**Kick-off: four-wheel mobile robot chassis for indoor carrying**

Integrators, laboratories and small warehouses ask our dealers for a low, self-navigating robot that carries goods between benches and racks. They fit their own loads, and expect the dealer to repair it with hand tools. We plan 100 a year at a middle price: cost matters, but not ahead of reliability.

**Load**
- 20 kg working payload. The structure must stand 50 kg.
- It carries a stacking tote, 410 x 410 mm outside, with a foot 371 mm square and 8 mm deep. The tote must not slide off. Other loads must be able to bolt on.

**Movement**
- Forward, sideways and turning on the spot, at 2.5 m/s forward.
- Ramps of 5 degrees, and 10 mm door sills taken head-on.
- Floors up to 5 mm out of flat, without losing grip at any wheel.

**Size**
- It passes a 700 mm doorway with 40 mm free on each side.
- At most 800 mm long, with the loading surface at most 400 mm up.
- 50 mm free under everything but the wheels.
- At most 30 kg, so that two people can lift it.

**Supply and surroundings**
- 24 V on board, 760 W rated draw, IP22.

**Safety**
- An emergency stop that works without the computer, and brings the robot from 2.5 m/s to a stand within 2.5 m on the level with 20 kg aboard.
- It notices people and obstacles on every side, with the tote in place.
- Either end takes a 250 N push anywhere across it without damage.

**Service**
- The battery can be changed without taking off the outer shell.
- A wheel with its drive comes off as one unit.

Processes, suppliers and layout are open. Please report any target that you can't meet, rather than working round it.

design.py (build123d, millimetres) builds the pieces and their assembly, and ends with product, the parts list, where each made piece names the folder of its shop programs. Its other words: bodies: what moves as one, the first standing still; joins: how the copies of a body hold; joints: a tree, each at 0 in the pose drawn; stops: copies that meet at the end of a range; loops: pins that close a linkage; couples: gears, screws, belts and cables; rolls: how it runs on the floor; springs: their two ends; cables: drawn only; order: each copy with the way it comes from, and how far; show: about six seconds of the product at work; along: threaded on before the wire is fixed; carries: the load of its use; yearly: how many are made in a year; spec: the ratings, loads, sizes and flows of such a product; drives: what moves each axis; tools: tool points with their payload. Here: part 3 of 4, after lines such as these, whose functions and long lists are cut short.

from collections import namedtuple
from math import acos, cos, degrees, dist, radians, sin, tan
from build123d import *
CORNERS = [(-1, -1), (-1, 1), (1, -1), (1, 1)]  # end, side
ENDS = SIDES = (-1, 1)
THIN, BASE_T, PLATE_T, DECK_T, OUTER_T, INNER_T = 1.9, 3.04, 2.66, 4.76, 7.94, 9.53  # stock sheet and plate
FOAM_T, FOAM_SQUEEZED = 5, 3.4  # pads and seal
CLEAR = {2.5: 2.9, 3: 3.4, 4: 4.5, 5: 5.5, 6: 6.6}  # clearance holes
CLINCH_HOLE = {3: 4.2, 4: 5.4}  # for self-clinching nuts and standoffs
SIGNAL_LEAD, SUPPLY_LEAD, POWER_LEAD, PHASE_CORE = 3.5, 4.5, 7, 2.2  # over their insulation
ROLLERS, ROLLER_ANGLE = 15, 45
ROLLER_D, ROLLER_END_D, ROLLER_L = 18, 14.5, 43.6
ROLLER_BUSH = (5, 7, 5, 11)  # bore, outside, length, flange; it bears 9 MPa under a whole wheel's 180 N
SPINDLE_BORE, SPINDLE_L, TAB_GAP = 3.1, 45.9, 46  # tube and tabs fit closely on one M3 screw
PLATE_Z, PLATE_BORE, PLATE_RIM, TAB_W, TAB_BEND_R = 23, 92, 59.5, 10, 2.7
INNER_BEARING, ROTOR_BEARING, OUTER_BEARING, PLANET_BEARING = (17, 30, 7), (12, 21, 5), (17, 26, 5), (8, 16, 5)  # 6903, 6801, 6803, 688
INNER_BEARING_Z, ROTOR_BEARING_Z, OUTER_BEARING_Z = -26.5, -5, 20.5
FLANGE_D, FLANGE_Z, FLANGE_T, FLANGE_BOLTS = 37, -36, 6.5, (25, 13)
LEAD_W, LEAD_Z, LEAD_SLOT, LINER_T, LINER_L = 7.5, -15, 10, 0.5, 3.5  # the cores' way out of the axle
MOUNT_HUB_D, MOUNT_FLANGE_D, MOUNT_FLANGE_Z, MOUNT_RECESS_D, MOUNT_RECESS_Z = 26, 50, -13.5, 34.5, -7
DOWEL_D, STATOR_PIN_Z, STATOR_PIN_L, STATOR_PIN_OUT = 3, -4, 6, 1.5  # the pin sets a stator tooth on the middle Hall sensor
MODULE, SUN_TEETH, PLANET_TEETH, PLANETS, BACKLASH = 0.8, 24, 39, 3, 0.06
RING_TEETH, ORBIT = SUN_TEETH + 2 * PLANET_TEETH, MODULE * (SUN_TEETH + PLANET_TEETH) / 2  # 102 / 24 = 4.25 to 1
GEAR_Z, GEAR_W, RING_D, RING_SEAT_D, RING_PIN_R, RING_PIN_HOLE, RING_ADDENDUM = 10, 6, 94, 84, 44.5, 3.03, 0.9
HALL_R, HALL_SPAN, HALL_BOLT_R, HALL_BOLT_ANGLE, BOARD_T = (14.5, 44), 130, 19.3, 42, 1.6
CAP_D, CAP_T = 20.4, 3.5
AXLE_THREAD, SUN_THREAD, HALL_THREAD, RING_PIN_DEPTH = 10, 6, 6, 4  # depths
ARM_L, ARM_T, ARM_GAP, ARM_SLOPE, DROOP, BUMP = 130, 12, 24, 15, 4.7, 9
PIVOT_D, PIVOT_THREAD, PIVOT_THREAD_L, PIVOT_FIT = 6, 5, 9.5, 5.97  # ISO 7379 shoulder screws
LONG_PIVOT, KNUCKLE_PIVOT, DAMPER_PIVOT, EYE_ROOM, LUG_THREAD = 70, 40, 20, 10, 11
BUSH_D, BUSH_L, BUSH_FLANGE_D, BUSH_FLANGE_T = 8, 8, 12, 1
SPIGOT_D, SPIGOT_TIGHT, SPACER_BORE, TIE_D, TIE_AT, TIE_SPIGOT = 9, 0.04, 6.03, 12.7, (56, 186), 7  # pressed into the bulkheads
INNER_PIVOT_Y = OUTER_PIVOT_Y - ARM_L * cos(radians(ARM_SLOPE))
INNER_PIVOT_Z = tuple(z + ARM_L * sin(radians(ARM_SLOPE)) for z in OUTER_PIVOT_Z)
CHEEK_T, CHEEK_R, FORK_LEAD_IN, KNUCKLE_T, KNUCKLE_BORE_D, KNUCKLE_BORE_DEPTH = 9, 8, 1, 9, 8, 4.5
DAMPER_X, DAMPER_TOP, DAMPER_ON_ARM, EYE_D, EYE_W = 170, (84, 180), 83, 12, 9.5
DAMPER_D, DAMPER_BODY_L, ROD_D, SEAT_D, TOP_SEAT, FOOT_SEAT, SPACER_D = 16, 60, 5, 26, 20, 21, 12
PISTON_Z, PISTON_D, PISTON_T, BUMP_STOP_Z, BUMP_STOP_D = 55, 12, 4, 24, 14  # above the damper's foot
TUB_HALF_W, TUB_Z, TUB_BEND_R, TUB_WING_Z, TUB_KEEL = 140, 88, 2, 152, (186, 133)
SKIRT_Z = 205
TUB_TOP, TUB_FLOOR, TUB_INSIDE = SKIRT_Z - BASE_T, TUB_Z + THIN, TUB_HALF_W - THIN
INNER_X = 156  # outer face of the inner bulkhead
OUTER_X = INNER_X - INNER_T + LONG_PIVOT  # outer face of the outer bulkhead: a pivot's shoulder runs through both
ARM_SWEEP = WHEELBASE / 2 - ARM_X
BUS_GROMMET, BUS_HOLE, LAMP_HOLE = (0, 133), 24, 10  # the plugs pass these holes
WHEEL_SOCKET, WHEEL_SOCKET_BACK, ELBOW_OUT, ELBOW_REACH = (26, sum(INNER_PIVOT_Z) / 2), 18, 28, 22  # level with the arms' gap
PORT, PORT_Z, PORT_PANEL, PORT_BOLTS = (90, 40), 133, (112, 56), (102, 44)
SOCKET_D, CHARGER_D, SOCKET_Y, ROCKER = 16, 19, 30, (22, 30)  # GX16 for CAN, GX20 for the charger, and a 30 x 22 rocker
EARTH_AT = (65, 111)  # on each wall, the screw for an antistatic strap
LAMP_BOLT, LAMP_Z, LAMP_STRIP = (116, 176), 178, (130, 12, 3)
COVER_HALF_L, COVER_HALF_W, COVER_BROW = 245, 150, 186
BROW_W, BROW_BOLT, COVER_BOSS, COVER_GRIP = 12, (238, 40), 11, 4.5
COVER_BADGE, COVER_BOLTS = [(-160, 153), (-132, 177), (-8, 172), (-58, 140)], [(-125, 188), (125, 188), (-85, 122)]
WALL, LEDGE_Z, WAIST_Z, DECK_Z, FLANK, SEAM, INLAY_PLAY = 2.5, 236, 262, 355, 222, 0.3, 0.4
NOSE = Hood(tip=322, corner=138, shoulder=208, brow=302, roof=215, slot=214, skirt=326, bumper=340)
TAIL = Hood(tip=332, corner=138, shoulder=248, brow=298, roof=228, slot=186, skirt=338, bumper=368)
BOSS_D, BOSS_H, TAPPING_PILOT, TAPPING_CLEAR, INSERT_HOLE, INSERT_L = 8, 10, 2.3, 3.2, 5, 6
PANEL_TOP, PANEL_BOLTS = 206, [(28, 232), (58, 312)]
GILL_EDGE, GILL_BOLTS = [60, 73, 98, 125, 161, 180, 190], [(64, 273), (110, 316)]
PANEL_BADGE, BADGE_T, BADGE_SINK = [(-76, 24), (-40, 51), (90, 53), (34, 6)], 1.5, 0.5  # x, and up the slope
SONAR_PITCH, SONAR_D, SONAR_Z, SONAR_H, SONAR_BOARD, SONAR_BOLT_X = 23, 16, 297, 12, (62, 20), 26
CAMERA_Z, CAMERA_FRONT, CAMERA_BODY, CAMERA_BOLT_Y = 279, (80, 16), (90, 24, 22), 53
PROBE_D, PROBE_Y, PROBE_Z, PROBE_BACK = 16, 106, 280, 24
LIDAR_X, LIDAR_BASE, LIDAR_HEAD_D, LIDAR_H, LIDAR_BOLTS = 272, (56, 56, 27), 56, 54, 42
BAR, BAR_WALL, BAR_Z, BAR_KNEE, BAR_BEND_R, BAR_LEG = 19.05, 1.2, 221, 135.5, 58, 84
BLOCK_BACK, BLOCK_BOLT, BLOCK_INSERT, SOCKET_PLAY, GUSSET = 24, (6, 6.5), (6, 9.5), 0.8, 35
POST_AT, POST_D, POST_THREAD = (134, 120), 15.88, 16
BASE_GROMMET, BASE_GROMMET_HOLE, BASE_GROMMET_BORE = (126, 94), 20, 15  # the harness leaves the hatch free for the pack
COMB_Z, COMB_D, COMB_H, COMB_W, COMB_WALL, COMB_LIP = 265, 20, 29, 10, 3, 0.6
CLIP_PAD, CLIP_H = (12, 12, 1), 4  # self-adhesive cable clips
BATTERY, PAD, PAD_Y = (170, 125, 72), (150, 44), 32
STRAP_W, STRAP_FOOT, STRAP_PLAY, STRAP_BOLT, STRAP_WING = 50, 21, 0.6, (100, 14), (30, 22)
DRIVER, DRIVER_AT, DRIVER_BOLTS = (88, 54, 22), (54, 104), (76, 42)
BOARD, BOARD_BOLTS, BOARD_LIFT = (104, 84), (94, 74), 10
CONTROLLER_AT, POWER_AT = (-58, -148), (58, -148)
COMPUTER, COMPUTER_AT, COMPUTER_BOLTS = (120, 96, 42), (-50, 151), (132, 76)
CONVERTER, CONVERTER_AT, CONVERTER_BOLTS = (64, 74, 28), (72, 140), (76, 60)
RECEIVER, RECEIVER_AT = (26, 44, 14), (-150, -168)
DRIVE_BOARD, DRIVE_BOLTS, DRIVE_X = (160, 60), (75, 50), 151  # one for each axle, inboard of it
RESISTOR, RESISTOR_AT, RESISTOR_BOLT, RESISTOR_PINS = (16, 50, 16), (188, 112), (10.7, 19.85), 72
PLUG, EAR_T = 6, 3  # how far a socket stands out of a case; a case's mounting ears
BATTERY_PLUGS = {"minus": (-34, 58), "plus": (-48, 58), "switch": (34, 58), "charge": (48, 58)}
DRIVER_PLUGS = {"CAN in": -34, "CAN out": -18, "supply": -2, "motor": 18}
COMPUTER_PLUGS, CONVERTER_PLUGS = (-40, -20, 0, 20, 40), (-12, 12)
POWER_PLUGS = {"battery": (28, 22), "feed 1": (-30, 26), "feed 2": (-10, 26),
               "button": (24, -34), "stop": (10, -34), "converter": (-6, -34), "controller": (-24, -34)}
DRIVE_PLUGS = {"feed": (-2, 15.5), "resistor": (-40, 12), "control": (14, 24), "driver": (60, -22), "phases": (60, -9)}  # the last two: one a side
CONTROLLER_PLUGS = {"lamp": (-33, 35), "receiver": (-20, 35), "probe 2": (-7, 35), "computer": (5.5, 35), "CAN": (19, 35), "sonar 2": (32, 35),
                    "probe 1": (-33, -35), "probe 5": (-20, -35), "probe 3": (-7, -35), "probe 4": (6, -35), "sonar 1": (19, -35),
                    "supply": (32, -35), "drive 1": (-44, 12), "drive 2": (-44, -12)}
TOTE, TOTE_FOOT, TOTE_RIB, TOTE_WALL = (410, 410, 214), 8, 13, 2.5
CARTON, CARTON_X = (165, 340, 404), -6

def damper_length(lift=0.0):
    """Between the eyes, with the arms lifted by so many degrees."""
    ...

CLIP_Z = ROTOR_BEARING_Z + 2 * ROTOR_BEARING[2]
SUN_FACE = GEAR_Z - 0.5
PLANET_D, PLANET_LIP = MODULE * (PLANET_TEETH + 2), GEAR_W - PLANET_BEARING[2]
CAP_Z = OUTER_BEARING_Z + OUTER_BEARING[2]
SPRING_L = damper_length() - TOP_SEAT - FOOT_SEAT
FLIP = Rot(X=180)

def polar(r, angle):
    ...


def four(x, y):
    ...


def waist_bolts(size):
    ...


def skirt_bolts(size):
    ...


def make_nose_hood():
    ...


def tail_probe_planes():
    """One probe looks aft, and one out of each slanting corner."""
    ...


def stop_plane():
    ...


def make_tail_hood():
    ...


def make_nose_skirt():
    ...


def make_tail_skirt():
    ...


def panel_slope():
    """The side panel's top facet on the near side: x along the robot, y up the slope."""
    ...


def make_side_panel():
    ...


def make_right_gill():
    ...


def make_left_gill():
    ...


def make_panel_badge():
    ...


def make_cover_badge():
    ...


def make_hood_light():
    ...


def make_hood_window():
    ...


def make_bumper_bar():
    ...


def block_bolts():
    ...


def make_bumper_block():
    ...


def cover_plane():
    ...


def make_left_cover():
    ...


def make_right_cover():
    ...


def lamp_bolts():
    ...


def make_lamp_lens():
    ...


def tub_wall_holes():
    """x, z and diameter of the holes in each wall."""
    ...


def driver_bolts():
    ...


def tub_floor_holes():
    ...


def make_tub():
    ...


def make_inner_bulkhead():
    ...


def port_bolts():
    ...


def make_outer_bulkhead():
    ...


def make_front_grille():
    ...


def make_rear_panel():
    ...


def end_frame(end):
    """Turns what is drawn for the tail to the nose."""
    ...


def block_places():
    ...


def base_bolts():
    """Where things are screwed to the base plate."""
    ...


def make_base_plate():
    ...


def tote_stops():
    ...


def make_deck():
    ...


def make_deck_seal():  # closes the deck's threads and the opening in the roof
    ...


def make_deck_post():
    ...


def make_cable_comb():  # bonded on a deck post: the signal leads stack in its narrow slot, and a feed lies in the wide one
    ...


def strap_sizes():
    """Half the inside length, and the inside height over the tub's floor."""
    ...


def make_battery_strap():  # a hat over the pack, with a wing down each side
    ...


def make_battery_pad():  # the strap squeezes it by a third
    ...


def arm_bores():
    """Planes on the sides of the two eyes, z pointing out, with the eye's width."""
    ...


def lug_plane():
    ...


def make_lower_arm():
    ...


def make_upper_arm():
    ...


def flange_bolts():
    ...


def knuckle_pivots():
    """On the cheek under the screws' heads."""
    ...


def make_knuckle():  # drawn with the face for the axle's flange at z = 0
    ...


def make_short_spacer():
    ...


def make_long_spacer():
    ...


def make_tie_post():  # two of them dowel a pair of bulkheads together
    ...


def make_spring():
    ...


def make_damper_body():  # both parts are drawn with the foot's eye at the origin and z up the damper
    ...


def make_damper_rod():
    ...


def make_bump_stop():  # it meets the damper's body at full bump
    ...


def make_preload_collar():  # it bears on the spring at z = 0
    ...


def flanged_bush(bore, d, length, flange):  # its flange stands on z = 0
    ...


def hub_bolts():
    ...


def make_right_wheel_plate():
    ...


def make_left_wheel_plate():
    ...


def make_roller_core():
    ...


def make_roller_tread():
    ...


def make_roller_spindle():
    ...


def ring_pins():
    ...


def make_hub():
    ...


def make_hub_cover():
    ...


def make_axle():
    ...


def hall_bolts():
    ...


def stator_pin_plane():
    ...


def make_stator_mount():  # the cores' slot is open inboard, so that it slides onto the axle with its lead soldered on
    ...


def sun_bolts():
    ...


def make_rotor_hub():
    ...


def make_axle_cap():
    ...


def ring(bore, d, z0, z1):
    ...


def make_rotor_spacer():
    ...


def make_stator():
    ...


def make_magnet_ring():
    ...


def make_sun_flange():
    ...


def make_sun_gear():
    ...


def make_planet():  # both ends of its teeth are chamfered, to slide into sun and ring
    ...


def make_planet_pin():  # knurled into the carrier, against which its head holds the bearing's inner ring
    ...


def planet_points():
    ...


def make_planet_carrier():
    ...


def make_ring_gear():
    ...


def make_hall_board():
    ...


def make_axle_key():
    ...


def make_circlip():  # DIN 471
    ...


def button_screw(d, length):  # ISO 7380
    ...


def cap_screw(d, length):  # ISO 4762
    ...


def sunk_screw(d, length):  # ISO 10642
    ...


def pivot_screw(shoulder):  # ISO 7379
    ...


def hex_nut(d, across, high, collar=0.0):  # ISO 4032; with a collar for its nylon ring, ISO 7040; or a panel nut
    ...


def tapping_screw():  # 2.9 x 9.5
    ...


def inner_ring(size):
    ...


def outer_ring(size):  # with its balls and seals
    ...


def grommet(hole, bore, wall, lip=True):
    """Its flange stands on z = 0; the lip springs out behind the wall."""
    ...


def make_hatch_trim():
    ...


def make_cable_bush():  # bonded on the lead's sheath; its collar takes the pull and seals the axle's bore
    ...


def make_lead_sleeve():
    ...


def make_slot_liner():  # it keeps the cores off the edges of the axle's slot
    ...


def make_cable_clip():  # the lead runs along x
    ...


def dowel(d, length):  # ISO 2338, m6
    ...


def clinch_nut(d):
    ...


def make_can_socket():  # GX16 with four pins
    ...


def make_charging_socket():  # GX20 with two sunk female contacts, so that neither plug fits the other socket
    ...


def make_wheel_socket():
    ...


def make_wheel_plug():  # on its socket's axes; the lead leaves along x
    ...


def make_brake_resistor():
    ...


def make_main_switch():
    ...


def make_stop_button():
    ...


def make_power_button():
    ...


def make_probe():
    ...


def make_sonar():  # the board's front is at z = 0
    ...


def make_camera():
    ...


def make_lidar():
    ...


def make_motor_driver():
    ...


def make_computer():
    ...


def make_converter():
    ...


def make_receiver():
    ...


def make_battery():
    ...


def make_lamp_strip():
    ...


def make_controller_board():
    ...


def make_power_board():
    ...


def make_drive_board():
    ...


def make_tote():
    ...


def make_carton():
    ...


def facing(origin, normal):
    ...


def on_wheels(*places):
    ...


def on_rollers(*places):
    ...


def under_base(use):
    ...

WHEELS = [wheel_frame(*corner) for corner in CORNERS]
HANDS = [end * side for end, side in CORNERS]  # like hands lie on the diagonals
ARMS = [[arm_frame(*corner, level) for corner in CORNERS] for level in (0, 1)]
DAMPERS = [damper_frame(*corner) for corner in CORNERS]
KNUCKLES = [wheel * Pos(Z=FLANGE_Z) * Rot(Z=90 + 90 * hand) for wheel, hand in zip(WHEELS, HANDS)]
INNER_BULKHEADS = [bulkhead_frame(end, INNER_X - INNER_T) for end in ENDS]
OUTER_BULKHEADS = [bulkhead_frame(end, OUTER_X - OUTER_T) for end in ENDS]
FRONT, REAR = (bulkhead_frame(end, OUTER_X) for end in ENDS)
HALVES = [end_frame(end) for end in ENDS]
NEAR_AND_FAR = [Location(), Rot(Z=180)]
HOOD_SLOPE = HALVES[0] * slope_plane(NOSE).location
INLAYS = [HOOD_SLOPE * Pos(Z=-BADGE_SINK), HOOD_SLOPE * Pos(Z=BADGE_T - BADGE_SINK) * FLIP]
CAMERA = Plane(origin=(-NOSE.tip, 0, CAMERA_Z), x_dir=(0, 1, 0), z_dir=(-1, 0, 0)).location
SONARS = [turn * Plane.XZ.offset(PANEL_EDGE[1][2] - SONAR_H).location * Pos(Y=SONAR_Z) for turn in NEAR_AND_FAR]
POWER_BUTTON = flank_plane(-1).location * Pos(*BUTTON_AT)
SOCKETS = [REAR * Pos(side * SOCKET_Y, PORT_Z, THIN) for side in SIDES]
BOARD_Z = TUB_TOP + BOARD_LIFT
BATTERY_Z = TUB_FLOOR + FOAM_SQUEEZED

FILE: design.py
TOTE_Z = DECK_Z + DECK_T
ROTOR_BEARINGS = [Pos(Z=ROTOR_BEARING_Z + k * ROTOR_BEARING[2]) for k in range(2)]
PLANET_PLACES = [Pos(x, y, GEAR_Z) for x, y in planet_points()]
LONG_PIVOTS = [facing((end * OUTER_X, side * y, z), (end, 0, 0)) for end, side in CORNERS
               for y, z in (*[(INNER_PIVOT_Y, z) for z in INNER_PIVOT_Z], DAMPER_TOP)]
KNUCKLE_PIVOTS = [knuckle * face.location for knuckle in KNUCKLES for face in knuckle_pivots()]
WHEEL_SOCKETS = [Plane(origin=(end * INNER_X, side * WHEEL_SOCKET[0], WHEEL_SOCKET[1]), x_dir=(0, side, 0), z_dir=(end, 0, 0)).location
                 for end, side in CORNERS]
HOOD_FLOOR, CAN_Z = WAIST_Z + WALL, 160
CLIPS = {  # each named for its lead, with x along it
    "probe 1": Pos(-240, -PROBE_Y, HOOD_FLOOR) * Rot(Z=180),
    "probe 2 near": Pos(-212, -50, HOOD_FLOOR) * Rot(Z=90),
    "probe 2 far": Pos(-212, 60, HOOD_FLOOR) * Rot(Z=90),
    "camera": Pos(-250, 0, HOOD_FLOOR) * Rot(Z=180),
    "probe 3": Pos(260, 0, HOOD_FLOOR),
    "probe 4": Pos(230, -112, HOOD_FLOOR),
    "probe 5 near": Pos(190, -50, HOOD_FLOOR) * Rot(Z=90),
    "probe 5 far": Pos(190, 60, HOOD_FLOOR) * Rot(Z=90),
    **{f"lidar {k + 1}": Pos(end * 208, 40, SKIRT_Z) * Rot(Z=-90) for k, end in enumerate(ENDS)},
    **{name: Plane(origin=(end * (INNER_X - INNER_T), y, CAN_Z), x_dir=(0, -end, 0), z_dir=(-end, 0, 0)).location
       for name, end, y in (("CAN near", -1, -50), ("CAN far", -1, 50), ("CAN rear", 1, 60))},
}

places = {
    "Tub": [Location()],
    "Inner bulkhead": INNER_BULKHEADS,
    "Outer bulkhead": OUTER_BULKHEADS,
    "Tub screw": [facing((x, side * TUB_HALF_W, z), (0, side, 0)) for side in SIDES for x, z, d in tub_wall_holes() if d == CLEAR[4]]
    + [Pos(x, y, TUB_Z) * FLIP for x, y, d in tub_floor_holes() if d == CLEAR[4]],
    "Earth nut": [facing((EARTH_AT[0], side * TUB_INSIDE, EARTH_AT[1]), (0, -side, 0)) for side in SIDES],
    "Earth screw": [facing((EARTH_AT[0], side * TUB_HALF_W, EARTH_AT[1]), (0, side, 0)) for side in SIDES],
    "Tie post": [facing((end * INNER_X, side * TIE_AT[0], TIE_AT[1]), (end, 0, 0)) for end, side in CORNERS],
    "Wheel socket": WHEEL_SOCKETS,
    "Wheel plug": WHEEL_SOCKETS,
    "Front grommet": [INNER_BULKHEADS[0] * Pos(*BUS_GROMMET) * FLIP],
    "Rear grommet": [INNER_BULKHEADS[1] * Pos(*BUS_GROMMET) * FLIP],
    "Lamp grommet": [OUTER_BULKHEADS[0] * Pos(0, LAMP_Z) * FLIP],
    "Front grille": [FRONT],
    "Rear panel": [REAR],
    "Port screw": [frame * Pos(y, z, THIN) for frame in (FRONT, REAR) for y, z in port_bolts()],
    "Main switch": [REAR * Pos(0, PORT_Z, THIN)],
    "CAN socket": SOCKETS[:1],
    "Charging socket": SOCKETS[1:],
    "Panel nut": [at * Pos(Z=-wall) * FLIP for at, wall in ((SOCKETS[0], THIN), (stop_plane().location, WALL), (POWER_BUTTON, WALL))],
    "Charging nut": [SOCKETS[1] * Pos(Z=-THIN) * FLIP],
    "Socket nut": [socket * Pos(Z=-INNER_T) * FLIP for socket in WHEEL_SOCKETS],
    "Lamp strip": [FRONT * Pos(0, LAMP_Z)],
    "Lamp lens": [FRONT],
    "Lamp screw": [FRONT * Pos(y, z, 5) for y, z in lamp_bolts()],
    "Left cover": [Location()],
    "Right cover": [Location()],
    "Cover badge": [cover_plane().offset(-BADGE_SINK).location, Plane.XZ.offset(-COVER_HALF_W - BADGE_T + BADGE_SINK).location],
    "Cover nut": [facing((x, side * TUB_INSIDE, z), (0, -side, 0)) for side in SIDES for x, z in COVER_BOLTS],
    "Cover screw": [facing((x, side * (TUB_HALF_W + COVER_GRIP), z), (0, side, 0)) for side in SIDES for x, z in COVER_BOLTS],
    "Brow screw": [at * Pos(Z=WALL) for at in under_base("brow")],
    "Lower arm": ARMS[0],
    "Upper arm": ARMS[1],
    "Bush": [ARMS[level][c] * face.location for c in range(4) for level in (0, 1) for face, _ in arm_bores()],
    "Long pivot": LONG_PIVOTS,
    "Long pivot nut": [pivot * Pos(Z=-LONG_PIVOT) * FLIP for pivot in LONG_PIVOTS],
    "Knuckle pivot": KNUCKLE_PIVOTS,
    "Knuckle nut": [pivot * Pos(Z=-KNUCKLE_PIVOT) * FLIP for pivot in KNUCKLE_PIVOTS],
    "Damper pivot": [frame * lug_plane().offset(EYE_ROOM).location for frame in ARMS[1]],
    "Damper body": DAMPERS,
    "Damper rod": DAMPERS,
    "Bump stop": [frame * Pos(Z=BUMP_STOP_Z) for frame in DAMPERS],
    "Spring": [frame * Pos(Z=FOOT_SEAT) for frame in DAMPERS],
    "Preload collar": [frame * Pos(Z=FOOT_SEAT + SPRING_L) for frame in DAMPERS],
    "Short spacer": [facing((end * INNER_X, side * DAMPER_TOP[0], DAMPER_TOP[1]), (end, 0, 0)) for end, side in CORNERS],
    "Long spacer": [facing((end * (OUTER_X - OUTER_T), side * DAMPER_TOP[0], DAMPER_TOP[1]), (-end, 0, 0)) for end, side in CORNERS],
    "Knuckle": KNUCKLES,
    "Cable bush": KNUCKLES,
    "Lead sleeve": on_wheels(facing((0, 0, LEAD_Z), (1, 0, 0))),
    "Stator pin": on_wheels(stator_pin_plane().offset(STATOR_PIN_OUT - STATOR_PIN_L).location),
    "Flange screw": on_wheels(*[Pos(x, y, FLANGE_Z - KNUCKLE_T + KNUCKLE_BORE_DEPTH) * FLIP for x, y in flange_bolts()]),
    **{name: WHEELS for name in ("Axle", "Axle key", "Stator mount", "Stator", "Rotor hub", "Magnet ring", "Sun flange", "Sun gear", "Planet carrier",
                                 "Ring gear", "Hub", "Hub cover", "Axle cap", "Slot liner")},
    **{f"Cover bearing {part}": on_wheels(Pos(Z=INNER_BEARING_Z)) for part in ("inner", "outer")},
    **{f"Rotor bearing {part}": on_wheels(*ROTOR_BEARINGS) for part in ("inner", "outer")},
    **{f"Hub bearing {part}": on_wheels(Pos(Z=OUTER_BEARING_Z)) for part in ("inner", "outer")},
    "Planet": on_wheels(*[place * Rot(Z=k * 360 / PLANETS) for k, place in enumerate(PLANET_PLACES)]),
    "Planet pin": on_wheels(*PLANET_PLACES),
    **{f"Planet bearing {part}": on_wheels(*[place * Pos(Z=PLANET_LIP) for place in PLANET_PLACES]) for part in ("inner", "outer")},
    "Rotor spacer": on_wheels(Pos(Z=MOUNT_RECESS_Z)),
    "Circlip": on_wheels(Pos(Z=CLIP_Z)),
    "Hall board": on_wheels(Pos(Z=MOUNT_FLANGE_Z - BOARD_T)),
    "Hall screw": on_wheels(*[Pos(x, y, MOUNT_FLANGE_Z - BOARD_T) * FLIP for x, y in hall_bolts()]),
    "Sun screw": on_wheels(*[Pos(x, y, SUN_FACE) for x, y in sun_bolts()]),
    "Ring dowel": on_wheels(*[Pos(x, y, GEAR_Z) for x, y in ring_pins()]),
    "Cap screw": on_wheels(Pos(Z=CAP_Z + CAP_T)),
    "Right wheel plate": [wheel * turn for wheel, hand in zip(WHEELS, HANDS) if hand > 0 for turn in (Location(), FLIP)],
    "Left wheel plate": [wheel * turn for wheel, hand in zip(WHEELS, HANDS) if hand < 0 for turn in (Location(), FLIP)],

    "Outer plate screw": on_wheels(*[Pos(x, y, PLATE_Z + PLATE_T) for x, y in hub_bolts()]),
    "Inner plate screw": on_wheels(*[FLIP * Pos(x, y, PLATE_Z + PLATE_T) for x, y in hub_bolts()]),
    **{name: on_rollers(Location()) for name in ("Roller tread", "Roller core", "Roller spindle")},
    "Roller bush": on_rollers(*[turn * Pos(Z=ROLLER_L / 2) for turn in (Location(), FLIP)]),
    "Roller screw": on_rollers(Pos(Z=TAB_GAP / 2 + PLATE_T)),
    "Roller nut": on_rollers(FLIP * Pos(Z=TAB_GAP / 2 + PLATE_T)),
    "Motor driver": [Pos(end * DRIVER_AT[0], side * DRIVER_AT[1], TUB_FLOOR) * end_frame(end) for end, side in CORNERS],
    "Driver screw": [Pos(x, y, TUB_Z) * FLIP for x, y in driver_bolts()],
    "Battery": [Pos(Z=BATTERY_Z)],
    "Battery pad": [Pos(0, side * PAD_Y, TUB_FLOOR) for side in SIDES] + [Pos(Z=TUB_FLOOR + strap_sizes()[1] - FOAM_T)],
    "Battery strap": [Pos(Z=TUB_FLOOR)],
    "Strap nut": [Pos(x, y, TUB_Z) * FLIP for x, y in four(*STRAP_BOLT)],
    "Strap screw": [Pos(x, y, TUB_FLOOR + THIN) for x, y in four(*STRAP_BOLT)],
    "Base plate": [Pos(Z=TUB_TOP)],
    "Base screw": [Pos(x, y, SKIRT_Z) for x, y in base_bolts()["bulkhead"]],
    "Base nut": under_base("case") + [Pos(x, y, SKIRT_Z) for x, y in base_bolts()["brow"]],
    "Hatch trim": [Pos(Z=TUB_TOP)],
    "Base grommet": [Pos(x, y, SKIRT_Z) for x, y in four(*BASE_GROMMET)],
    "Cable comb": [Pos(end * POST_AT[0], side * POST_AT[1], COMB_Z) * end_frame(side) for end, side in CORNERS],
    "Cable clip": list(CLIPS.values()),
    "Deck post": [Pos(x, y, SKIRT_Z) for x, y in four(*POST_AT)],
    "Post screw": under_base("post"),
    "Deck": [Pos(Z=DECK_Z)],
    "Deck seal": [Pos(Z=DECK_Z - FOAM_T)],
    "Deck screw": [Pos(x, y, TOTE_Z) for x, y in four(*POST_AT)],
    "Tote stop": [Pos(x, y, TOTE_Z) for x, y in tote_stops()],
    "Lidar": [half * Pos(LIDAR_X, 0, SKIRT_Z) for half in HALVES],
    "Computer": [Pos(*COMPUTER_AT, SKIRT_Z)],
    "Converter": [Pos(*CONVERTER_AT, SKIRT_Z)],
    "Receiver": [Pos(*RECEIVER_AT, SKIRT_Z)],
    "Lidar screw": under_base("lidar"),
    "Case screw": [Pos(x, y, SKIRT_Z + EAR_T) for x, y in base_bolts()["case"]],
    "Standoff": [Pos(x, y, TUB_TOP) for x, y in base_bolts()["board"]],
    "Controller board": [Pos(*CONTROLLER_AT, BOARD_Z)],
    "Power board": [Pos(*POWER_AT, BOARD_Z)],
    "Drive board": [half * Pos(DRIVE_X, 0, BOARD_Z) * Rot(Z=-90) for half in HALVES],
    "Brake resistor": [half * Pos(*RESISTOR_AT, SKIRT_Z) for half in HALVES],
    "Board screw": [Pos(x, y, BOARD_Z + BOARD_T) for x, y in base_bolts()["board"]],
    "Bumper bar": [half * Pos(size.bumper, 0, BAR_Z) for half, size in zip(HALVES, (NOSE, TAIL))],
    "Bumper block": block_places(),
    "Block insert": [at * Pos(Z=-BASE_T) for at in under_base("block")],
    "Block screw": under_base("block"),
    "Shell insert": [at * Pos(Z=-BASE_T) for at in under_base("skirt")],
    "Shell screw": under_base("skirt"),
    "Nose skirt": HALVES[:1],
    "Tail skirt": HALVES[1:],
    "Nose hood": HALVES[:1],
    "Tail hood": HALVES[1:],
    "Waist screw": [half * Pos(x, y, WAIST_Z - WALL) * FLIP for half, size in zip(HALVES, (NOSE, TAIL)) for x, y in waist_bolts(size)],
    "Side panel": NEAR_AND_FAR,
    "Right gill": NEAR_AND_FAR,
    "Left gill": NEAR_AND_FAR,
    "Flank screw": [turn * facing((end * x, WALL - FLANK, z), (0, 1, 0)) for turn in NEAR_AND_FAR for x, z in PANEL_BOLTS + GILL_BOLTS
                    for end in ENDS],
    "Panel badge": [turn * panel_slope().offset(-BADGE_SINK).location for turn in NEAR_AND_FAR],
    "Hood light": INLAYS,
    "Hood window": INLAYS,
    "Sonar": SONARS,
    "Camera": [CAMERA],
    "Sensor screw": [sonar * Pos(end * SONAR_BOLT_X, 0, -BOARD_T) * FLIP for sonar in SONARS for end in ENDS]
    + [CAMERA * Pos(end * CAMERA_BOLT_Y, 0, -WALL - BOSS_H - 2) * FLIP for end in ENDS],
    "Probe": [facing((-NOSE.tip, side * PROBE_Y, PROBE_Z), (-1, 0, 0)) for side in SIDES] + [face.location for face in tail_probe_planes()],
    "Stop button": [stop_plane().location],
    "Power button": [POWER_BUTTON],
    "Tote": [Pos(Z=TOTE_Z)],
    "Carton": [Pos(CARTON_X, 0, TOTE_Z + TOTE_FOOT + TOTE_WALL)],
}


def placed(name, piece):
    return [place * piece for place in places[name]]


if __name__ == "__main__":
    assembly = Compound(children=[
        *placed("Tub", make_tub()),  # Tub
        *placed("Inner bulkhead", make_inner_bulkhead()),  # Inner bulkhead
        *placed("Outer bulkhead", make_outer_bulkhead()),  # Outer bulkhead
        *placed("Tub screw", button_screw(4, 10)),  # Tub screw
        *placed("Earth nut", clinch_nut(4)),  # Earth nut
        *placed("Earth screw", button_screw(4, 6)),  # Earth screw
        *placed("Tie post", make_tie_post()),  # Tie post
        *placed("Wheel socket", make_wheel_socket()),  # Wheel socket
        *placed("Socket nut", hex_nut(SOCKET_D, 19, 3)),  # Socket nut
        *placed("Wheel plug", make_wheel_plug()),  # Wheel plug
        *placed("Front grommet", grommet(BUS_HOLE, 3, INNER_T)),  # Front grommet
        *placed("Rear grommet", grommet(BUS_HOLE, 12, INNER_T)),  # Rear grommet
        *placed("Lamp grommet", grommet(LAMP_HOLE, 3, OUTER_T, lip=False)),  # Lamp grommet
        *placed("Front grille", make_front_grille()),  # Front grille
        *placed("Rear panel", make_rear_panel()),  # Rear panel
        *placed("Port screw", button_screw(4, 8)),  # Port screw
        *placed("Main switch", make_main_switch()),  # Main switch
        *placed("Charging socket", make_charging_socket()),  # Charging socket
        *placed("Charging nut", hex_nut(CHARGER_D, 22, 3)),  # Charging nut
        *placed("CAN socket", make_can_socket()),  # CAN socket
        *placed("Panel nut", hex_nut(SOCKET_D, 19, 3)),  # Panel nut
        *placed("Lamp strip", make_lamp_strip()),  # Lamp strip
        *placed("Lamp lens", make_lamp_lens()),  # Lamp lens
        *placed("Lamp screw", cap_screw(4, 12)),  # Lamp screw
        *placed("Left cover", make_left_cover()),  # Left cover
        *placed("Right cover", make_right_cover()),  # Right cover
        *placed("Cover badge", make_cover_badge()),  # Cover badge
        *placed("Cover nut", clinch_nut(3)),  # Cover nut
        *placed("Cover screw", button_screw(3, 8)),  # Cover screw
        *placed("Brow screw", button_screw(3, 8)),  # Brow screw
        *placed("Lower arm", make_lower_arm()),  # Lower arm
        *placed("Upper arm", make_upper_arm()),  # Upper arm
        *placed("Bush", flanged_bush(PIVOT_D, BUSH_D, BUSH_L, BUSH_FLANGE_D)),  # Bush
        *placed("Long pivot", pivot_screw(LONG_PIVOT)),  # Long pivot
        *placed("Long pivot nut", hex_nut(PIVOT_THREAD, 8, 4.7, 1.5)),  # Long pivot nut
        *placed("Knuckle pivot", pivot_screw(KNUCKLE_PIVOT)),  # Knuckle pivot
        *placed("Knuckle nut", hex_nut(PIVOT_THREAD, 8, 4.7, 1.5)),  # Knuckle nut
        *placed("Damper pivot", pivot_screw(DAMPER_PIVOT)),  # Damper pivot
        *placed("Damper body", make_damper_body()),  # Damper body
        *placed("Damper rod", make_damper_rod()),  # Damper rod
        *placed("Bump stop", make_bump_stop()),  # Bump stop
        *placed("Spring", make_spring()),  # Spring
        *placed("Preload collar", make_preload_collar()),  # Preload collar
        *placed("Short spacer", make_short_spacer()),  # Short spacer
        *placed("Long spacer", make_long_spacer()),  # Long spacer
        *placed("Knuckle", make_knuckle()),  # Knuckle
        *placed("Cable bush", make_cable_bush()),  # Cable bush
        *placed("Lead sleeve", make_lead_sleeve()),  # Lead sleeve
        *placed("Slot liner", make_slot_liner()),  # Slot liner
        *placed("Flange screw", cap_screw(4, 10)),  # Flange screw
        *placed("Axle", make_axle()),  # Axle
        *placed("Axle key", make_axle_key()),  # Axle key
        *placed("Cover bearing inner", inner_ring(INNER_BEARING)),  # Cover bearing inner
        *placed("Cover bearing outer", outer_ring(INNER_BEARING)),  # Cover bearing outer
        *placed("Hub cover", make_hub_cover()),  # Hub cover
        *placed("Stator mount", make_stator_mount()),  # Stator mount
        *placed("Stator pin", dowel(DOWEL_D, STATOR_PIN_L)),  # Stator pin
        *placed("Stator", make_stator()),  # Stator
        *placed("Hall board", make_hall_board()),  # Hall board
        *placed("Hall screw", button_screw(2.5, 6)),  # Hall screw
        *placed("Rotor spacer", make_rotor_spacer()),  # Rotor spacer
        *placed("Rotor bearing inner", inner_ring(ROTOR_BEARING)),  # Rotor bearing inner
        *placed("Rotor bearing outer", outer_ring(ROTOR_BEARING)),  # Rotor bearing outer
        *placed("Rotor hub", make_rotor_hub()),  # Rotor hub
        *placed("Magnet ring", make_magnet_ring()),  # Magnet ring
        *placed("Circlip", make_circlip()),  # Circlip
        *placed("Sun flange", make_sun_flange()),  # Sun flange
        *placed("Sun gear", make_sun_gear()),  # Sun gear
        *placed("Sun screw", sunk_screw(3, 8)),  # Sun screw
        *placed("Planet carrier", make_planet_carrier()),  # Planet carrier
        *placed("Planet", make_planet()),  # Planet
        *placed("Planet bearing inner", inner_ring(PLANET_BEARING)),  # Planet bearing inner
        *placed("Planet bearing outer", outer_ring(PLANET_BEARING)),  # Planet bearing outer
        *placed("Planet pin", make_planet_pin()),  # Planet pin
        *placed("Ring gear", make_ring_gear()),  # Ring gear
        *placed("Ring dowel", dowel(DOWEL_D, GEAR_W + RING_PIN_DEPTH)),  # Ring dowel
        *placed("Hub bearing inner", inner_ring(OUTER_BEARING)),  # Hub bearing inner
        *placed("Hub bearing outer", outer_ring(OUTER_BEARING)),  # Hub bearing outer
        *placed("Hub", make_hub()),  # Hub
        *placed("Axle cap", make_axle_cap()),  # Axle cap
        *placed("Cap screw", sunk_screw(5, 12)),  # Cap screw
        *placed("Right wheel plate", make_right_wheel_plate()),  # Right wheel plate
        *placed("Left wheel plate", make_left_wheel_plate()),  # Left wheel plate
        *placed("Outer plate screw", button_screw(3, 8)),  # Outer plate screw
        *placed("Inner plate screw", button_screw(3, 12)),  # Inner plate screw
        *placed("Roller tread", make_roller_tread()),  # Roller tread
        *placed("Roller core", make_roller_core()),  # Roller core
        *placed("Roller bush", flanged_bush(*ROLLER_BUSH)),  # Roller bush
        *placed("Roller spindle", make_roller_spindle()),  # Roller spindle
        *placed("Roller screw", cap_screw(3, 55)),  # Roller screw
        *placed("Roller nut", hex_nut(3, 5.5, 2.4)),  # Roller nut
        *placed("Motor driver", make_motor_driver()),  # Motor driver
        *placed("Driver screw", button_screw(3, 8)),  # Driver screw
        *placed("Battery", make_battery()),  # Battery
        *placed("Battery pad", make_battery_pad()),  # Battery pad
        *placed("Battery strap", make_battery_strap()),  # Battery strap
        *placed("Strap nut", clinch_nut(4)),  # Strap nut
        *placed("Strap screw", button_screw(4, 6)),  # Strap screw
        *placed("Base plate", make_base_plate()),  # Base plate
        *placed("Base nut", clinch_nut(3)),  # Base nut
        *placed("Hatch trim", make_hatch_trim()),  # Hatch trim
        *placed("Base grommet", grommet(BASE_GROMMET_HOLE, BASE_GROMMET_BORE, BASE_T)),  # Base grommet
        *placed("Base screw", button_screw(4, 10)),  # Base screw
        *placed("Deck post", make_deck_post()),  # Deck post
        *placed("Post screw", button_screw(6, 16)),  # Post screw
        *placed("Cable comb", make_cable_comb()),  # Cable comb
        *placed("Cable clip", make_cable_clip()),  # Cable clip
        *placed("Deck", make_deck()),  # Deck
        *placed("Deck seal", make_deck_seal()),  # Deck seal
        *placed("Deck screw", sunk_screw(5, 16)),  # Deck screw
        *placed("Tote stop", cap_screw(6, 6)),  # Tote stop
        *placed("Lidar", make_lidar()),  # Lidar
        *placed("Computer", make_computer()),  # Computer
        *placed("Converter", make_converter()),  # Converter
        *placed("Receiver", make_receiver()),  # Receiver
        *placed("Lidar screw", button_screw(3, 8)),  # Lidar screw
        *placed("Case screw", button_screw(3, 8)),  # Case screw
        *placed("Standoff", ring(3, CLINCH_HOLE[3], 0, BOARD_LIFT)),  # Standoff
        *placed("Controller board", make_controller_board()),  # Controller board
        *placed("Power board", make_power_board()),  # Power board
        *placed("Drive board", make_drive_board()),  # Drive board
        *placed("Brake resistor", make_brake_resistor()),  # Brake resistor
        *placed("Board screw", button_screw(3, 6)),  # Board screw
        *placed("Bumper bar", make_bumper_bar()),  # Bumper bar
        *placed("Bumper block", make_bumper_block()),  # Bumper block
        *placed("Block insert", ring(5, BLOCK_INSERT[0], -BLOCK_INSERT[1], 0)),  # Block insert
        *placed("Block screw", button_screw(5, 12)),  # Block screw
        *placed("Shell insert", ring(4, INSERT_HOLE, -INSERT_L, 0)),  # Shell insert
        *placed("Shell screw", button_screw(4, 8)),  # Shell screw
        *placed("Nose skirt", make_nose_skirt()),  # Nose skirt
        *placed("Tail skirt", make_tail_skirt()),  # Tail skirt
        *placed("Nose hood", make_nose_hood()),  # Nose hood
        *placed("Tail hood", make_tail_hood()),  # Tail hood
        *placed("Waist screw", tapping_screw()),  # Waist screw
        *placed("Side panel", make_side_panel()),  # Side panel
        *placed("Right gill", make_right_gill()),  # Right gill
        *placed("Left gill", make_left_gill()),  # Left gill
        *placed("Flank screw", tapping_screw()),  # Flank screw
        *placed("Panel badge", make_panel_badge()),  # Panel badge
        *placed("Hood light", make_hood_light()),  # Hood light
        *placed("Hood window", make_hood_window()),  # Hood window
        *placed("Sonar", make_sonar()),  # Sonar
        *placed("Camera", make_camera()),  # Camera
        *placed("Sensor screw", tapping_screw()),  # Sensor screw
        *placed("Probe", make_probe()),  # Probe
        *placed("Stop button", make_stop_button()),  # Stop button
        *placed("Power button", make_power_button()),  # Power button
        *placed("Tote", make_tote()),  # Tote
        *placed("Carton", make_carton()),  # Carton
    ])

# ---------------------------------------------------------------- the product

MOTOR = "frameless brushless outrunner motor 24 V 150 W, 0.95 N m rated at 1500 rpm, 2 N m peak, 1630 rpm at most"
DAMPER = "oil damper for a coil-over spring, 105 mm between eyes, 16 mm stroke, 2500 N s/m"
BLACK = "#1b1b1e anodised"
CORNER_NAMES = ["front left", "front right", "rear left", "rear right"]


def made(name, material, finish, **more):
    return {"folder": name.lower().replace(" ", "_"), "material": material, "finish": finish, **more}


def unit(name, finish, material, grams, **more):
    return {"bought": name, "finish": finish, "material": material, "grams": grams, **more}


def thread(d, pitch, start, end, male=True):
    return {"male": male, "d": d, "pitch": pitch, "from": [0, 0, start], "to": [0, 0, end]}


def shoulder_screw(shoulder):
    return unit(f"shoulder screw ISO 7379 6 x {shoulder}, M5", "blackened steel", "steel", round(4 + 0.22 * shoulder),
                threads=[thread(PIVOT_THREAD, 0.8, -shoulder, -shoulder - PIVOT_THREAD_L)])


PANEL_THREAD = [thread(SOCKET_D, 1, 0, -10)]
PANEL_NUT = unit("panel nut M16 x 1", "chrome", "brass", 3, threads=[thread(SOCKET_D, 1, 0, 3, male=False)])


def copies(name, part=0, of=1):
    """The names of a piece's copies, or of one share of them."""
    count = len(places[name]) // of
    return [f"{name}-{part * count + k + 1}" for k in range(count)]


def at_corner(c, *names):
    return [copy for name in names for copy in copies(name, c, 4)]


def place_of(copy):
    name, _, number = copy.rpartition("-")
    return places[name][int(number) - 1]


def point(place, x=0.0, y=0.0, z=0.0):
    return [round(v, 4) for v in (place * Pos(x, y, z)).position]


def way(place, x=0.0, y=0.0, z=1.0):
    return [round(v, 6) for v in (place * Pos(x, y, z)).position - place.position]


def put(names, toward=None, travel=30):
    names = [names] if isinstance(names, str) else names
    return {"put": names, **({"from": list(toward), "travel": travel} if toward else {})}


def drive_in(names, travel=20, sign=1):
    """Steps for copies that each come along their own axis; those that come the same way go in together."""
    ways = {}
    for copy in names:
        ways.setdefault(tuple(v + 0.0 for v in way(place_of(copy), z=sign)), []).append(copy)
    return [put(some, toward, travel) for toward, some in ways.items()]


def group(name, *steps):
    return {"group": name, "steps": list(steps)}


def wheel_plates(c):
    """The outer and the inner plate."""
    return copies("Right wheel plate" if HANDS[c] > 0 else "Left wheel plate", c // 2, 2)


def bushes(c, level):
    return copies("Bush", 2 * c + level, 8)


def bearing(name, number):
    return [f"{name} bearing inner-{number}", f"{name} bearing outer-{number}"]


bodies, joints, joins, loops, couples, springs, stops, drives = {"frame": ["Tub-1"]}, [], [], [], [], [], [], []
for c, (corner, (end, side)) in enumerate(zip(CORNER_NAMES, CORNERS)):
    n, hub, damper, lift = c + 1, WHEELS[c], DAMPERS[c], [side, 0, 0]
    wheel, rotor, knuckle, lower, upper, body, rod = (f"{corner} {part}"
                                                      for part in ("wheel", "rotor", "knuckle", "lower arm", "upper arm", "damper", "damper rod"))
    bodies[lower] = [f"Lower arm-{n}", *bushes(c, 0)]
    bodies[upper] = [f"Upper arm-{n}", f"Damper pivot-{n}", *bushes(c, 1)]
    bodies[body], bodies[rod] = [f"Damper body-{n}", f"Preload collar-{n}"], [f"Damper rod-{n}", f"Bump stop-{n}"]
    bodies[knuckle] = at_corner(c, "Knuckle", "Knuckle pivot", "Knuckle nut", "Flange screw", "Axle", "Axle key", "Stator mount", "Stator pin",
                                "Stator", "Hall board", "Hall screw", "Rotor spacer", "Circlip", "Cable bush", "Lead sleeve", "Planet carrier",
                                "Planet pin", "Axle cap", "Cap screw", "Cover bearing inner", "Rotor bearing inner", "Planet bearing inner",
                                "Hub bearing inner", "Slot liner")
    bodies[rotor] = at_corner(c, "Rotor hub", "Magnet ring", "Sun flange", "Sun gear", "Sun screw", "Rotor bearing outer")
    bodies[wheel] = wheel_plates(c) + at_corner(c, "Hub", "Hub cover", "Ring gear", "Ring dowel", "Cover bearing outer", "Hub bearing outer",
                                                "Outer plate screw", "Inner plate screw", "Roller spindle", "Roller screw", "Roller nut")
    joints += [
        {"name": lower, "type": "hinge", "on": "frame", "moves": lower, "at": point(ARMS[0][c]), "axis": lift, "range": [-DROOP, BUMP],
         "holds_by": "load"},
        # The knuckle, the upper arm and the damper follow the lower arm through the two loops, and end where it ends
        {"name": knuckle, "type": "hinge", "on": lower, "moves": knuckle, "at": point(ARMS[0][c], ARM_SWEEP, ARM_L), "axis": lift},
        {"name": upper, "type": "hinge", "on": "frame", "moves": upper, "at": point(ARMS[1][c]), "axis": lift},
        {"name": body, "type": "hinge", "on": "frame", "moves": body, "at": point(damper, z=damper_length()), "axis": lift},
        {"name": rod, "type": "slide", "on": body, "moves": rod, "at": point(damper, z=PISTON_Z), "axis": way(damper)},
        {"name": wheel, "type": "hinge", "on": knuckle, "moves": wheel, "at": point(hub), "axis": [0, -1, 0]},
        {"name": rotor, "type": "hinge", "on": knuckle, "moves": rotor, "at": point(hub), "axis": [0, -1, 0]},
    ]
    loops += [{"between": [upper, knuckle], "at": point(ARMS[1][c], ARM_SWEEP, ARM_L), "axis": lift},
              {"between": [upper, rod], "at": point(damper), "axis": lift}]
    for k, (copy, race) in enumerate(zip(at_corner(c, "Planet"), at_corner(c, "Planet bearing outer"))):
        planet = f"{corner} planet {k + 1}"
        bodies[planet] = [copy, race]
        joins.append([race, copy, "press"])
        joints.append({"name": planet, "type": "hinge", "on": knuckle, "moves": planet, "at": point(place_of(copy), z=GEAR_W / 2),
                       "axis": [0, -1, 0]})
        couples.append({"follows": planet, "drive": wheel, "ratio": RING_TEETH / PLANET_TEETH, "between": [copy, f"Ring gear-{n}"]})
    couples.append({"follows": rotor, "drive": planet, "ratio": -PLANET_TEETH / SUN_TEETH, "between": [f"Sun gear-{n}", copy]})
    springs.append({"copy": f"Spring-{n}", "from": [rod, point(damper, z=FOOT_SEAT)], "to": [body, point(damper, z=FOOT_SEAT + SPRING_L)]})
    stops += [{"joint": lower, "at": angle, "between": [f"{part}-{n}", f"Damper body-{n}"]}
              for angle, part in ((-DROOP, "Damper rod"), (BUMP, "Bump stop"))]
    # With a load on the deck the controller keeps to the rated torque; the peak is for starting over a sill
    drives.append({"joint": wheel, "by": [f"Stator-{n}", f"Magnet ring-{n}"], "rated": 3.8, "peak": 8, "speed": 2260})
    joins += [[bush, f"{name} arm-{n}", "press"] for level, name in enumerate(("Lower", "Upper")) for bush in bushes(c, level)]
    joins += [[f"{a}-{n}", f"{b}-{n}", how] for a, b, how in (
        ("Stator", "Stator mount", "glue"), ("Magnet ring", "Rotor hub", "glue"), ("Ring gear", "Hub", "glue"), ("Circlip", "Axle", "snap"),
        ("Bump stop", "Damper rod", "snap"), ("Stator pin", "Stator mount", "press"), ("Sun gear", "Sun flange", "press"),
        ("Planet carrier", "Axle", "glue"), ("Slot liner", "Axle", "glue"),
        ("Cable bush", "Knuckle", "press"), ("Lead sleeve", "Stator mount", "glue"), ("Cover bearing outer", "Hub cover", "press"),
        ("Hub bearing outer", "Hub", "press"))]
    joins += [[copy, f"{host}-{n}", "press"] for name, host in (("Rotor bearing outer", "Rotor hub"), ("Ring dowel", "Hub"),
                                                                ("Planet pin", "Planet carrier")) for copy in at_corner(c, name)]
    joins += [[f"{name}-{n}", f"{host} bulkhead-{c // 2 + 1}", "press"] for name, host in (
        ("Short spacer", "Inner"), ("Long spacer", "Outer"), ("Tie post", "Inner"), ("Tie post", "Outer"))]
    for k, (tread, core) in enumerate(zip(at_corner(c, "Roller tread"), at_corner(c, "Roller core"))):
        roller = f"{corner} roller {k + 1}"
        liners = copies("Roller bush", c * ROLLERS + k, 4 * ROLLERS)
        bodies[roller] = [tread, core, *liners]
        joints.append({"name": roller, "type": "hinge", "on": wheel, "moves": roller, "at": point(place_of(core)), "axis": way(place_of(core))})
        joins += [[tread, core, "overmould"], *[[liner, core, "press"] for liner in liners]]

joins += [[f"{end} grommet-1", f"Inner bulkhead-{k + 1}", "snap"] for k, end in enumerate(("Front", "Rear"))]
joins += [[grommet_, "Base plate-1", "snap"] for grommet_ in copies("Base grommet")]
CLIP_HOSTS = ["Nose hood-1"] * 4 + ["Tail hood-1"] * 4 + ["Base plate-1"] * 2 + ["Inner bulkhead-1"] * 2 + ["Inner bulkhead-2"]
joins += [[*pair, "glue"] for pair in (*zip(copies("Cable clip"), CLIP_HOSTS), *zip(copies("Cable comb"), copies("Deck post")))]
joins += [[nut, "Tub-1", "press"] for nut in copies("Strap nut") + copies("Cover nut") + copies("Earth nut")]
joins += [[nut, "Base plate-1", "press"] for nut in copies("Standoff") + copies("Base nut")]
INSERTS = copies("Block insert") + copies("Shell insert")
INSERT_HOSTS = [block for block in copies("Bumper block") for _ in block_bolts()] + [skirt for skirt in ("Nose skirt-1", "Tail skirt-1")
    for _ in skirt_bolts(NOSE)]
joins += [[insert, host, "press"] for insert, host in zip(INSERTS, INSERT_HOSTS)]  # they are knurled and melted in
joins += [[f"Bumper bar-{k + 1}", block, "glue"] for k in range(2) for block in copies("Bumper block", k, 2)]
joins += [[probe, "Nose hood-1" if k < 2 else "Tail hood-1", "snap"] for k, probe in enumerate(copies("Probe"))]
joins += [[inlay_, "Nose hood-1", "glue"] for inlay_ in copies("Hood light") + copies("Hood window")]
joins += [[a, b, "glue"] for a, b in (
    ("Cover badge-1", "Left cover-1"), ("Cover badge-2", "Right cover-1"), ("Panel badge-1", "Side panel-1"), ("Panel badge-2", "Side panel-2"),
    ("Lamp strip-1", "Outer bulkhead-1"),
    ("Deck seal-1", "Deck-1"), ("Receiver-1", "Base plate-1"), ("Battery pad-1", "Tub-1"), ("Battery pad-2", "Tub-1"),
    ("Battery pad-3", "Battery strap-1"))]
joins += [["Main switch-1", "Rear panel-1", "snap"], ["Hatch trim-1", "Base plate-1", "snap"], ["Lamp grommet-1", "Outer bulkhead-1", "press"]]
joins += [["Tote-1", "Deck-1", "rests"], ["Carton-1", "Tote-1", "rests"]]

UP, DOWN = (0, 0, 1), (0, 0, -1)


def wheel_steps(c):
    """A wheel with its motor, built up on the axle from the flange outward.

    The lead's loose cores are soldered to stator and Hall board on the bench. Their free ends go in through the axle's slot and are drawn through
    as the stator slides on. The sheath is then pushed over them into the bore from the flange's end, and the plug is fitted last. The gears get
    5 g of lithium grease before the hub closes them in.
    """
    n, out, back = c + 1, way(WHEELS[c]), way(WHEELS[c], z=-1)
    outer_plate, inner_plate = wheel_plates(c)
    planets = range(c * PLANETS + 1, n * PLANETS + 1)
    steps = [
        group(f"cover {n}", put(f"Hub cover-{n}"), put(bearing("Cover", n), out)),
        group(f"stator {n}", put(f"Stator mount-{n}"), *drive_in([f"Stator pin-{n}"], 10), put(f"Stator-{n}", out), put(f"Lead sleeve-{n}", back),
              put(f"Hall board-{n}", back), *drive_in(at_corner(c, "Hall screw"))),
        group(f"rotor {n}", put(f"Rotor hub-{n}"), put(bearing("Rotor", 2 * n - 1), out), put(bearing("Rotor", 2 * n), out),
              put(f"Magnet ring-{n}", back)),
        group(f"sun {n}", put(f"Sun flange-{n}"), put(f"Sun gear-{n}", out)),
        *[group(f"planet {k}", put(f"Planet-{k}"), put(bearing("Planet", k), out), put(f"Planet pin-{k}", back)) for k in planets],
        group(f"carrier {n}", put(f"Planet carrier-{n}"), *[put(f"@planet {k}", back) for k in planets]),
        group(f"hub {n}", put(f"Hub-{n}"), put(bearing("Hub", n), back, 60), put(at_corner(c, "Ring dowel"), back, 60),
              put(f"Ring gear-{n}", back, 60)),
    ]
    rollers = list(zip(*(at_corner(c, name) for name in ("Roller core", "Roller tread", "Roller spindle"))))
    for k, (core, tread, spindle) in enumerate(rollers):
        along = way(place_of(core))
        steps.append(group(core.lower(), put(core), put(tread, along, 50), *drive_in(copies("Roller bush", c * ROLLERS + k, 4 * ROLLERS), 6),
                           put(spindle, along, 50)))
    return steps + [group(
        f"wheel {n}", put(f"Axle-{n}"), put(f"Slot liner-{n}", way(WHEELS[c], x=1, z=0), 20), put(f"@cover {n}", out, 70),
        put(f"Axle key-{n}", way(WHEELS[c], x=-1, z=0), 60), put(f"@stator {n}", out, 60), put(f"Rotor spacer-{n}", out, 50),
        put(f"@rotor {n}", out, 50), put(f"Circlip-{n}", out), put(f"@sun {n}", out), *drive_in(at_corner(c, "Sun screw")),
        put(f"@carrier {n}", out), put(f"@hub {n}", out, 60),
        put(f"Axle cap-{n}", out), *drive_in(at_corner(c, "Cap screw")), put(inner_plate, back, 40), *drive_in(at_corner(c, "Inner plate screw")),
        put(outer_plate, out), *drive_in(at_corner(c, "Outer plate screw")),
        *[put("@" + core.lower(), way(place_of(core), x=1, z=0), 25) for core, _, _ in rollers], *drive_in(at_corner(c, "Roller screw"), 58),
        *drive_in(at_corner(c, "Roller nut"), 6),
        put(f"Cable bush-{n}", back), put(f"Knuckle-{n}", back), *drive_in(at_corner(c, "Flange screw"), 30))]


def clips_on(host):
    return drive_in([clip for clip, other in zip(copies("Cable clip"), CLIP_HOSTS) if other == host], 10)


def cage_steps(k):
    """A pair of bulkheads, pressed together on their tie posts."""
    inner = f"Inner bulkhead-{k + 1}"
    return [group(f"outer bulkhead {k + 1}", put(f"Outer bulkhead-{k + 1}"), *drive_in(copies("Long spacer", k, 2), 12)),
            group(f"cage {k + 1}", put(inner), *drive_in(copies("Wheel socket", k, 2)), *drive_in(copies("Socket nut", k, 2), 12), *clips_on(inner),
                  *drive_in(copies("Short spacer", k, 2) + copies("Tie post", k, 2), 12), put(f"@outer bulkhead {k + 1}", (ENDS[k], 0, 0)))]


def suspension_steps(c):
    n, (end, side), damper = c + 1, CORNERS[c], DAMPERS[c]
    lower_pivot, upper_pivot, top_pivot = at_corner(c, "Long pivot")
    return [
        group(f"lower arm {n}", put(f"Lower arm-{n}"), *drive_in(bushes(c, 0), 12)),
        group(f"damper {n}", put([f"Damper body-{n}", f"Damper rod-{n}"]), put(f"Bump stop-{n}", way(damper, x=-1, z=0), 15),
              put(f"Spring-{n}", way(damper), 100), put(f"Preload collar-{n}", way(damper), 35)),
        group(f"upper arm {n}", put(f"Upper arm-{n}"), *drive_in(bushes(c, 1), 12), put(f"@damper {n}", (-end, 0, 0), 50),
              *drive_in([f"Damper pivot-{n}"], 40)),
        put(f"@upper arm {n}", DOWN, 140), *drive_in([upper_pivot], 90), *drive_in([top_pivot], 90),
        put(f"@lower arm {n}", DOWN, 60), *drive_in([lower_pivot], 90), *drive_in(at_corner(c, "Long pivot nut"), 12),
        put(f"@wheel {n}", (0, side, 0), 60), *drive_in(at_corner(c, "Knuckle pivot"), 55), *drive_in(at_corner(c, "Knuckle nut"), 12),
        *drive_in([f"Wheel plug-{n}"], 9),
    ]


def inserts_of(host):
    return drive_in([insert for insert, other in zip(INSERTS, INSERT_HOSTS) if other == host], 15)


def bumper_steps(k):
    blocks = copies("Bumper block", k, 2)
    return [*[group(block.lower(), put(block), *inserts_of(block)) for block in blocks],
            group(f"bumper {k + 1}", put(f"Bumper bar-{k + 1}"), *[put("@" + block.lower(), way(place_of(block), x=1, z=0)) for block in blocks])]


def flank_steps(k):
    out = (0, 2 * k - 1, 0)
    return [put(f"@side panel {k + 1}", out, 40), put([f"Right gill-{k + 1}", f"Left gill-{k + 1}"], out, 40),
            {"put": copies("Flank screw", k, 2), "path": [[0, -FLANK * out[1], 0], [0, 0, 150]]}]


# Every machine screw without a lock nut goes in with medium thread locker
order = [
    *[step for c in range(4) for step in wheel_steps(c)],
    *cage_steps(0), *cage_steps(1),
    put("Tub-1"), *drive_in(copies("Strap nut") + copies("Cover nut") + copies("Earth nut"), 10),
    put("@cage 1", UP, 130), put("@cage 2", UP, 130), *drive_in(copies("Tub screw") + copies("Earth screw")),
    *drive_in(["Front grommet-1", "Rear grommet-1", "Lamp grommet-1"], 18),
    *[step for c in range(4) for step in suspension_steps(c)],
    group("rear panel", put("Rear panel-1"), *drive_in(["Charging socket-1", "CAN socket-1"]), *drive_in(["Charging nut-1", "Panel nut-1"]),
          *drive_in(["Main switch-1"], 35)),
    put("@rear panel", (1, 0, 0), 40), put(["Front grille-1", "Lamp strip-1"], (-1, 0, 0)), *drive_in(copies("Port screw")),
    put("Lamp lens-1", (-1, 0, 0)), *drive_in(copies("Lamp screw")),
    put("Left cover-1", (0, -1, 0), 160), put("Right cover-1", (0, 1, 0), 160), *drive_in(copies("Cover screw"), 15),
    put("Cover badge-1", (0, -1, 0)), put("Cover badge-2", (0, 1, 0)),
    put(copies("Motor driver"), UP, 130), *drive_in(copies("Driver screw")), put(copies("Battery pad")[:2], UP, 130), put("Battery-1", UP, 130),
    group("strap", put("Battery strap-1"), put("Battery pad-3", DOWN, 90)), put("@strap", UP, 130), *drive_in(copies("Strap screw"), 130),
    *bumper_steps(0), *bumper_steps(1),
    group("base", put("Base plate-1"), *drive_in(copies("Standoff"), 15, -1), *drive_in(copies("Base nut"), 10), put("Hatch trim-1", UP, 10),
          *drive_in(copies("Base grommet"), 10), *clips_on("Base plate-1"),
          put(copies("Deck post") + copies("Lidar") + copies("Brake resistor") + ["Computer-1", "Converter-1", "Receiver-1"], UP),
          *drive_in(copies("Post screw") + copies("Lidar screw") + copies("Case screw")),
          put(["Controller board-1", "Power board-1", *copies("Drive board")], UP), *drive_in(copies("Board screw")),
          put(copies("Cable comb"), UP, 100),
          put("@bumper 1", UP), put("@bumper 2", UP), *drive_in(copies("Block screw"))),
    put("@base", UP), *drive_in(copies("Base screw") + copies("Brow screw")),
    group("nose hood", put("Nose hood-1"), put("Camera-1", (1, 0, 0), 330), *drive_in(copies("Sensor screw", 2, 3)), *drive_in(copies("Probe")[:2]),
          put(copies("Hood light") + copies("Hood window"), way(HOOD_SLOPE)), *clips_on("Nose hood-1")),
    group("tail hood", put("Tail hood-1"), *drive_in(copies("Probe")[2:] + ["Stop button-1"], 35), *drive_in(["Panel nut-2"], 28),
          *clips_on("Tail hood-1")),
    group("nose", put("Nose skirt-1"), *inserts_of("Nose skirt-1"), put("@nose hood", UP), *drive_in(copies("Waist screw", 0, 2))),
    group("tail", put("Tail skirt-1"), *inserts_of("Tail skirt-1"), *drive_in(["Power button-1"]), *drive_in(["Panel nut-3"], 28),
          put("@tail hood", UP), *drive_in(copies("Waist screw", 1, 2))),
    *[group(f"side panel {k + 1}", put(f"Side panel-{k + 1}"), *drive_in([f"Sonar-{k + 1}"], 40, -1), *drive_in(copies("Sensor screw", k, 3)),
            *drive_in([f"Panel badge-{k + 1}"])) for k in range(2)],
    group("shell", put("@nose"), put("@tail", (1, 0, 0)), *flank_steps(0), *flank_steps(1)),

    put("@shell", UP, 170), *drive_in(copies("Shell screw")),
    group("deck", put("Deck-1"), *drive_in(copies("Tote stop")), put("Deck seal-1", DOWN)), put("@deck", UP), *drive_in(copies("Deck screw")),
    put("Tote-1", UP), put("Carton-1", UP, 220),
]


def lead(d, corners, finish="black rubber", on=None, place=Location()):
    """A cable through these corners, each rounded to a little over three diameters; on: the body at each corner."""
    spots, on = [Vector(point(place, *corner)) for corner in corners], on or ["frame"] * len(corners)
    ways = [(b - a).normalized() for a, b in zip(spots, spots[1:])]
    through = [(on[0], spots[0], ways[0])]
    for body_, spot, coming, going in zip(on[1:], spots[1:], ways, ways[1:]):
        cut = 3.05 * d * tan(radians(coming.get_angle(going) / 2))
        through += [(body_, spot - coming * cut, coming), (body_, spot + going * cut, going)]
    through.append((on[-1], spots[-1], ways[-1]))
    return {"d": d, "finish": finish, "through": [[body_, [round(v, 2) for v in spot], [round(v, 4) for v in heading]]
                                                  for body_, spot, heading in through]}


def plug(board, at, level, high=7):
    """From a socket on a board straight up to the level at which its cable runs."""
    x, y, z = point(place_of(board), *at, BOARD_T + high)
    return [(x, y, z), (x, y, level)]


def from_power(name, level, high=7):
    return plug("Power board-1", POWER_PLUGS[name], level, high)


def from_controller(name, level):
    return plug("Controller board-1", CONTROLLER_PLUGS[name], level)


def to_drive(k, name, level, high=7, hand=1):
    x, y = DRIVE_PLUGS[name]
    return plug(f"Drive board-{k + 1}", (hand * x, y), level, high)[::-1]


def to_driver(c, name, level):
    x, y, z = point(places["Motor driver"][c], DRIVER_PLUGS[name], 0, DRIVER[2] + PLUG)
    return [(x, y, level), (x, y, z)]


def from_case(copy, width, x, level):
    """Out of the side of the computer or the converter, and up."""
    x, y, z = point(place_of(copy), x, -width / 2 - PLUG, 20)
    return [(x, y, z), (x, y - 14, z), (x, y - 14, level)]


def from_computer(k, level):
    return from_case("Computer-1", COMPUTER[1], COMPUTER_PLUGS[k], level)


def from_converter(k, level):
    return from_case("Converter-1", CONVERTER[1], CONVERTER_PLUGS[k], level)


def from_battery(name, out):
    y, z = BATTERY_PLUGS[name]
    return [(BATTERY[0] / 2 + PLUG + reach, y, BATTERY_Z + z) for reach in (0, out)]


def behind(copy, depth, out=20, x=0.0, y=0.0):
    """Straight in to the terminals at the back of a panel part."""
    return [tuple(point(place_of(copy), x, y, -depth - reach)) for reach in (out, 0)]


def clip(name):
    return [tuple(point(CLIPS[name], x, 0, CLIP_H)) for x in (-14, 14)]


def shelf(k):
    """The height of the k-th lead in a comb's stack."""
    return COMB_Z + COMB_WALL + (k + 0.5) * SIGNAL_LEAD


def comb(c, k, out=(COMB_D + SIGNAL_LEAD) / 2, reach=20):
    """Through the comb on a corner's post, toward that end of the robot."""
    end, side = CORNERS[c]
    return [(end * (POST_AT[0] + x), side * (POST_AT[1] + out), shelf(k)) for x in (-reach, reach)]


def down_grommet(c, lane, top, bottom):
    """Through the base plate; lane: the way from the grommet's middle, toward the end and toward the side."""
    x, y = (sign * (at + 3 * step) for sign, at, step in zip(CORNERS[c], BASE_GROMMET, lane))
    return [(x, y, top), (x, y, bottom)]


def rear_grommet(angle, start):
    y, z = polar(3, angle)
    return [(x, y, PORT_Z + z) for x in (start, 168)]
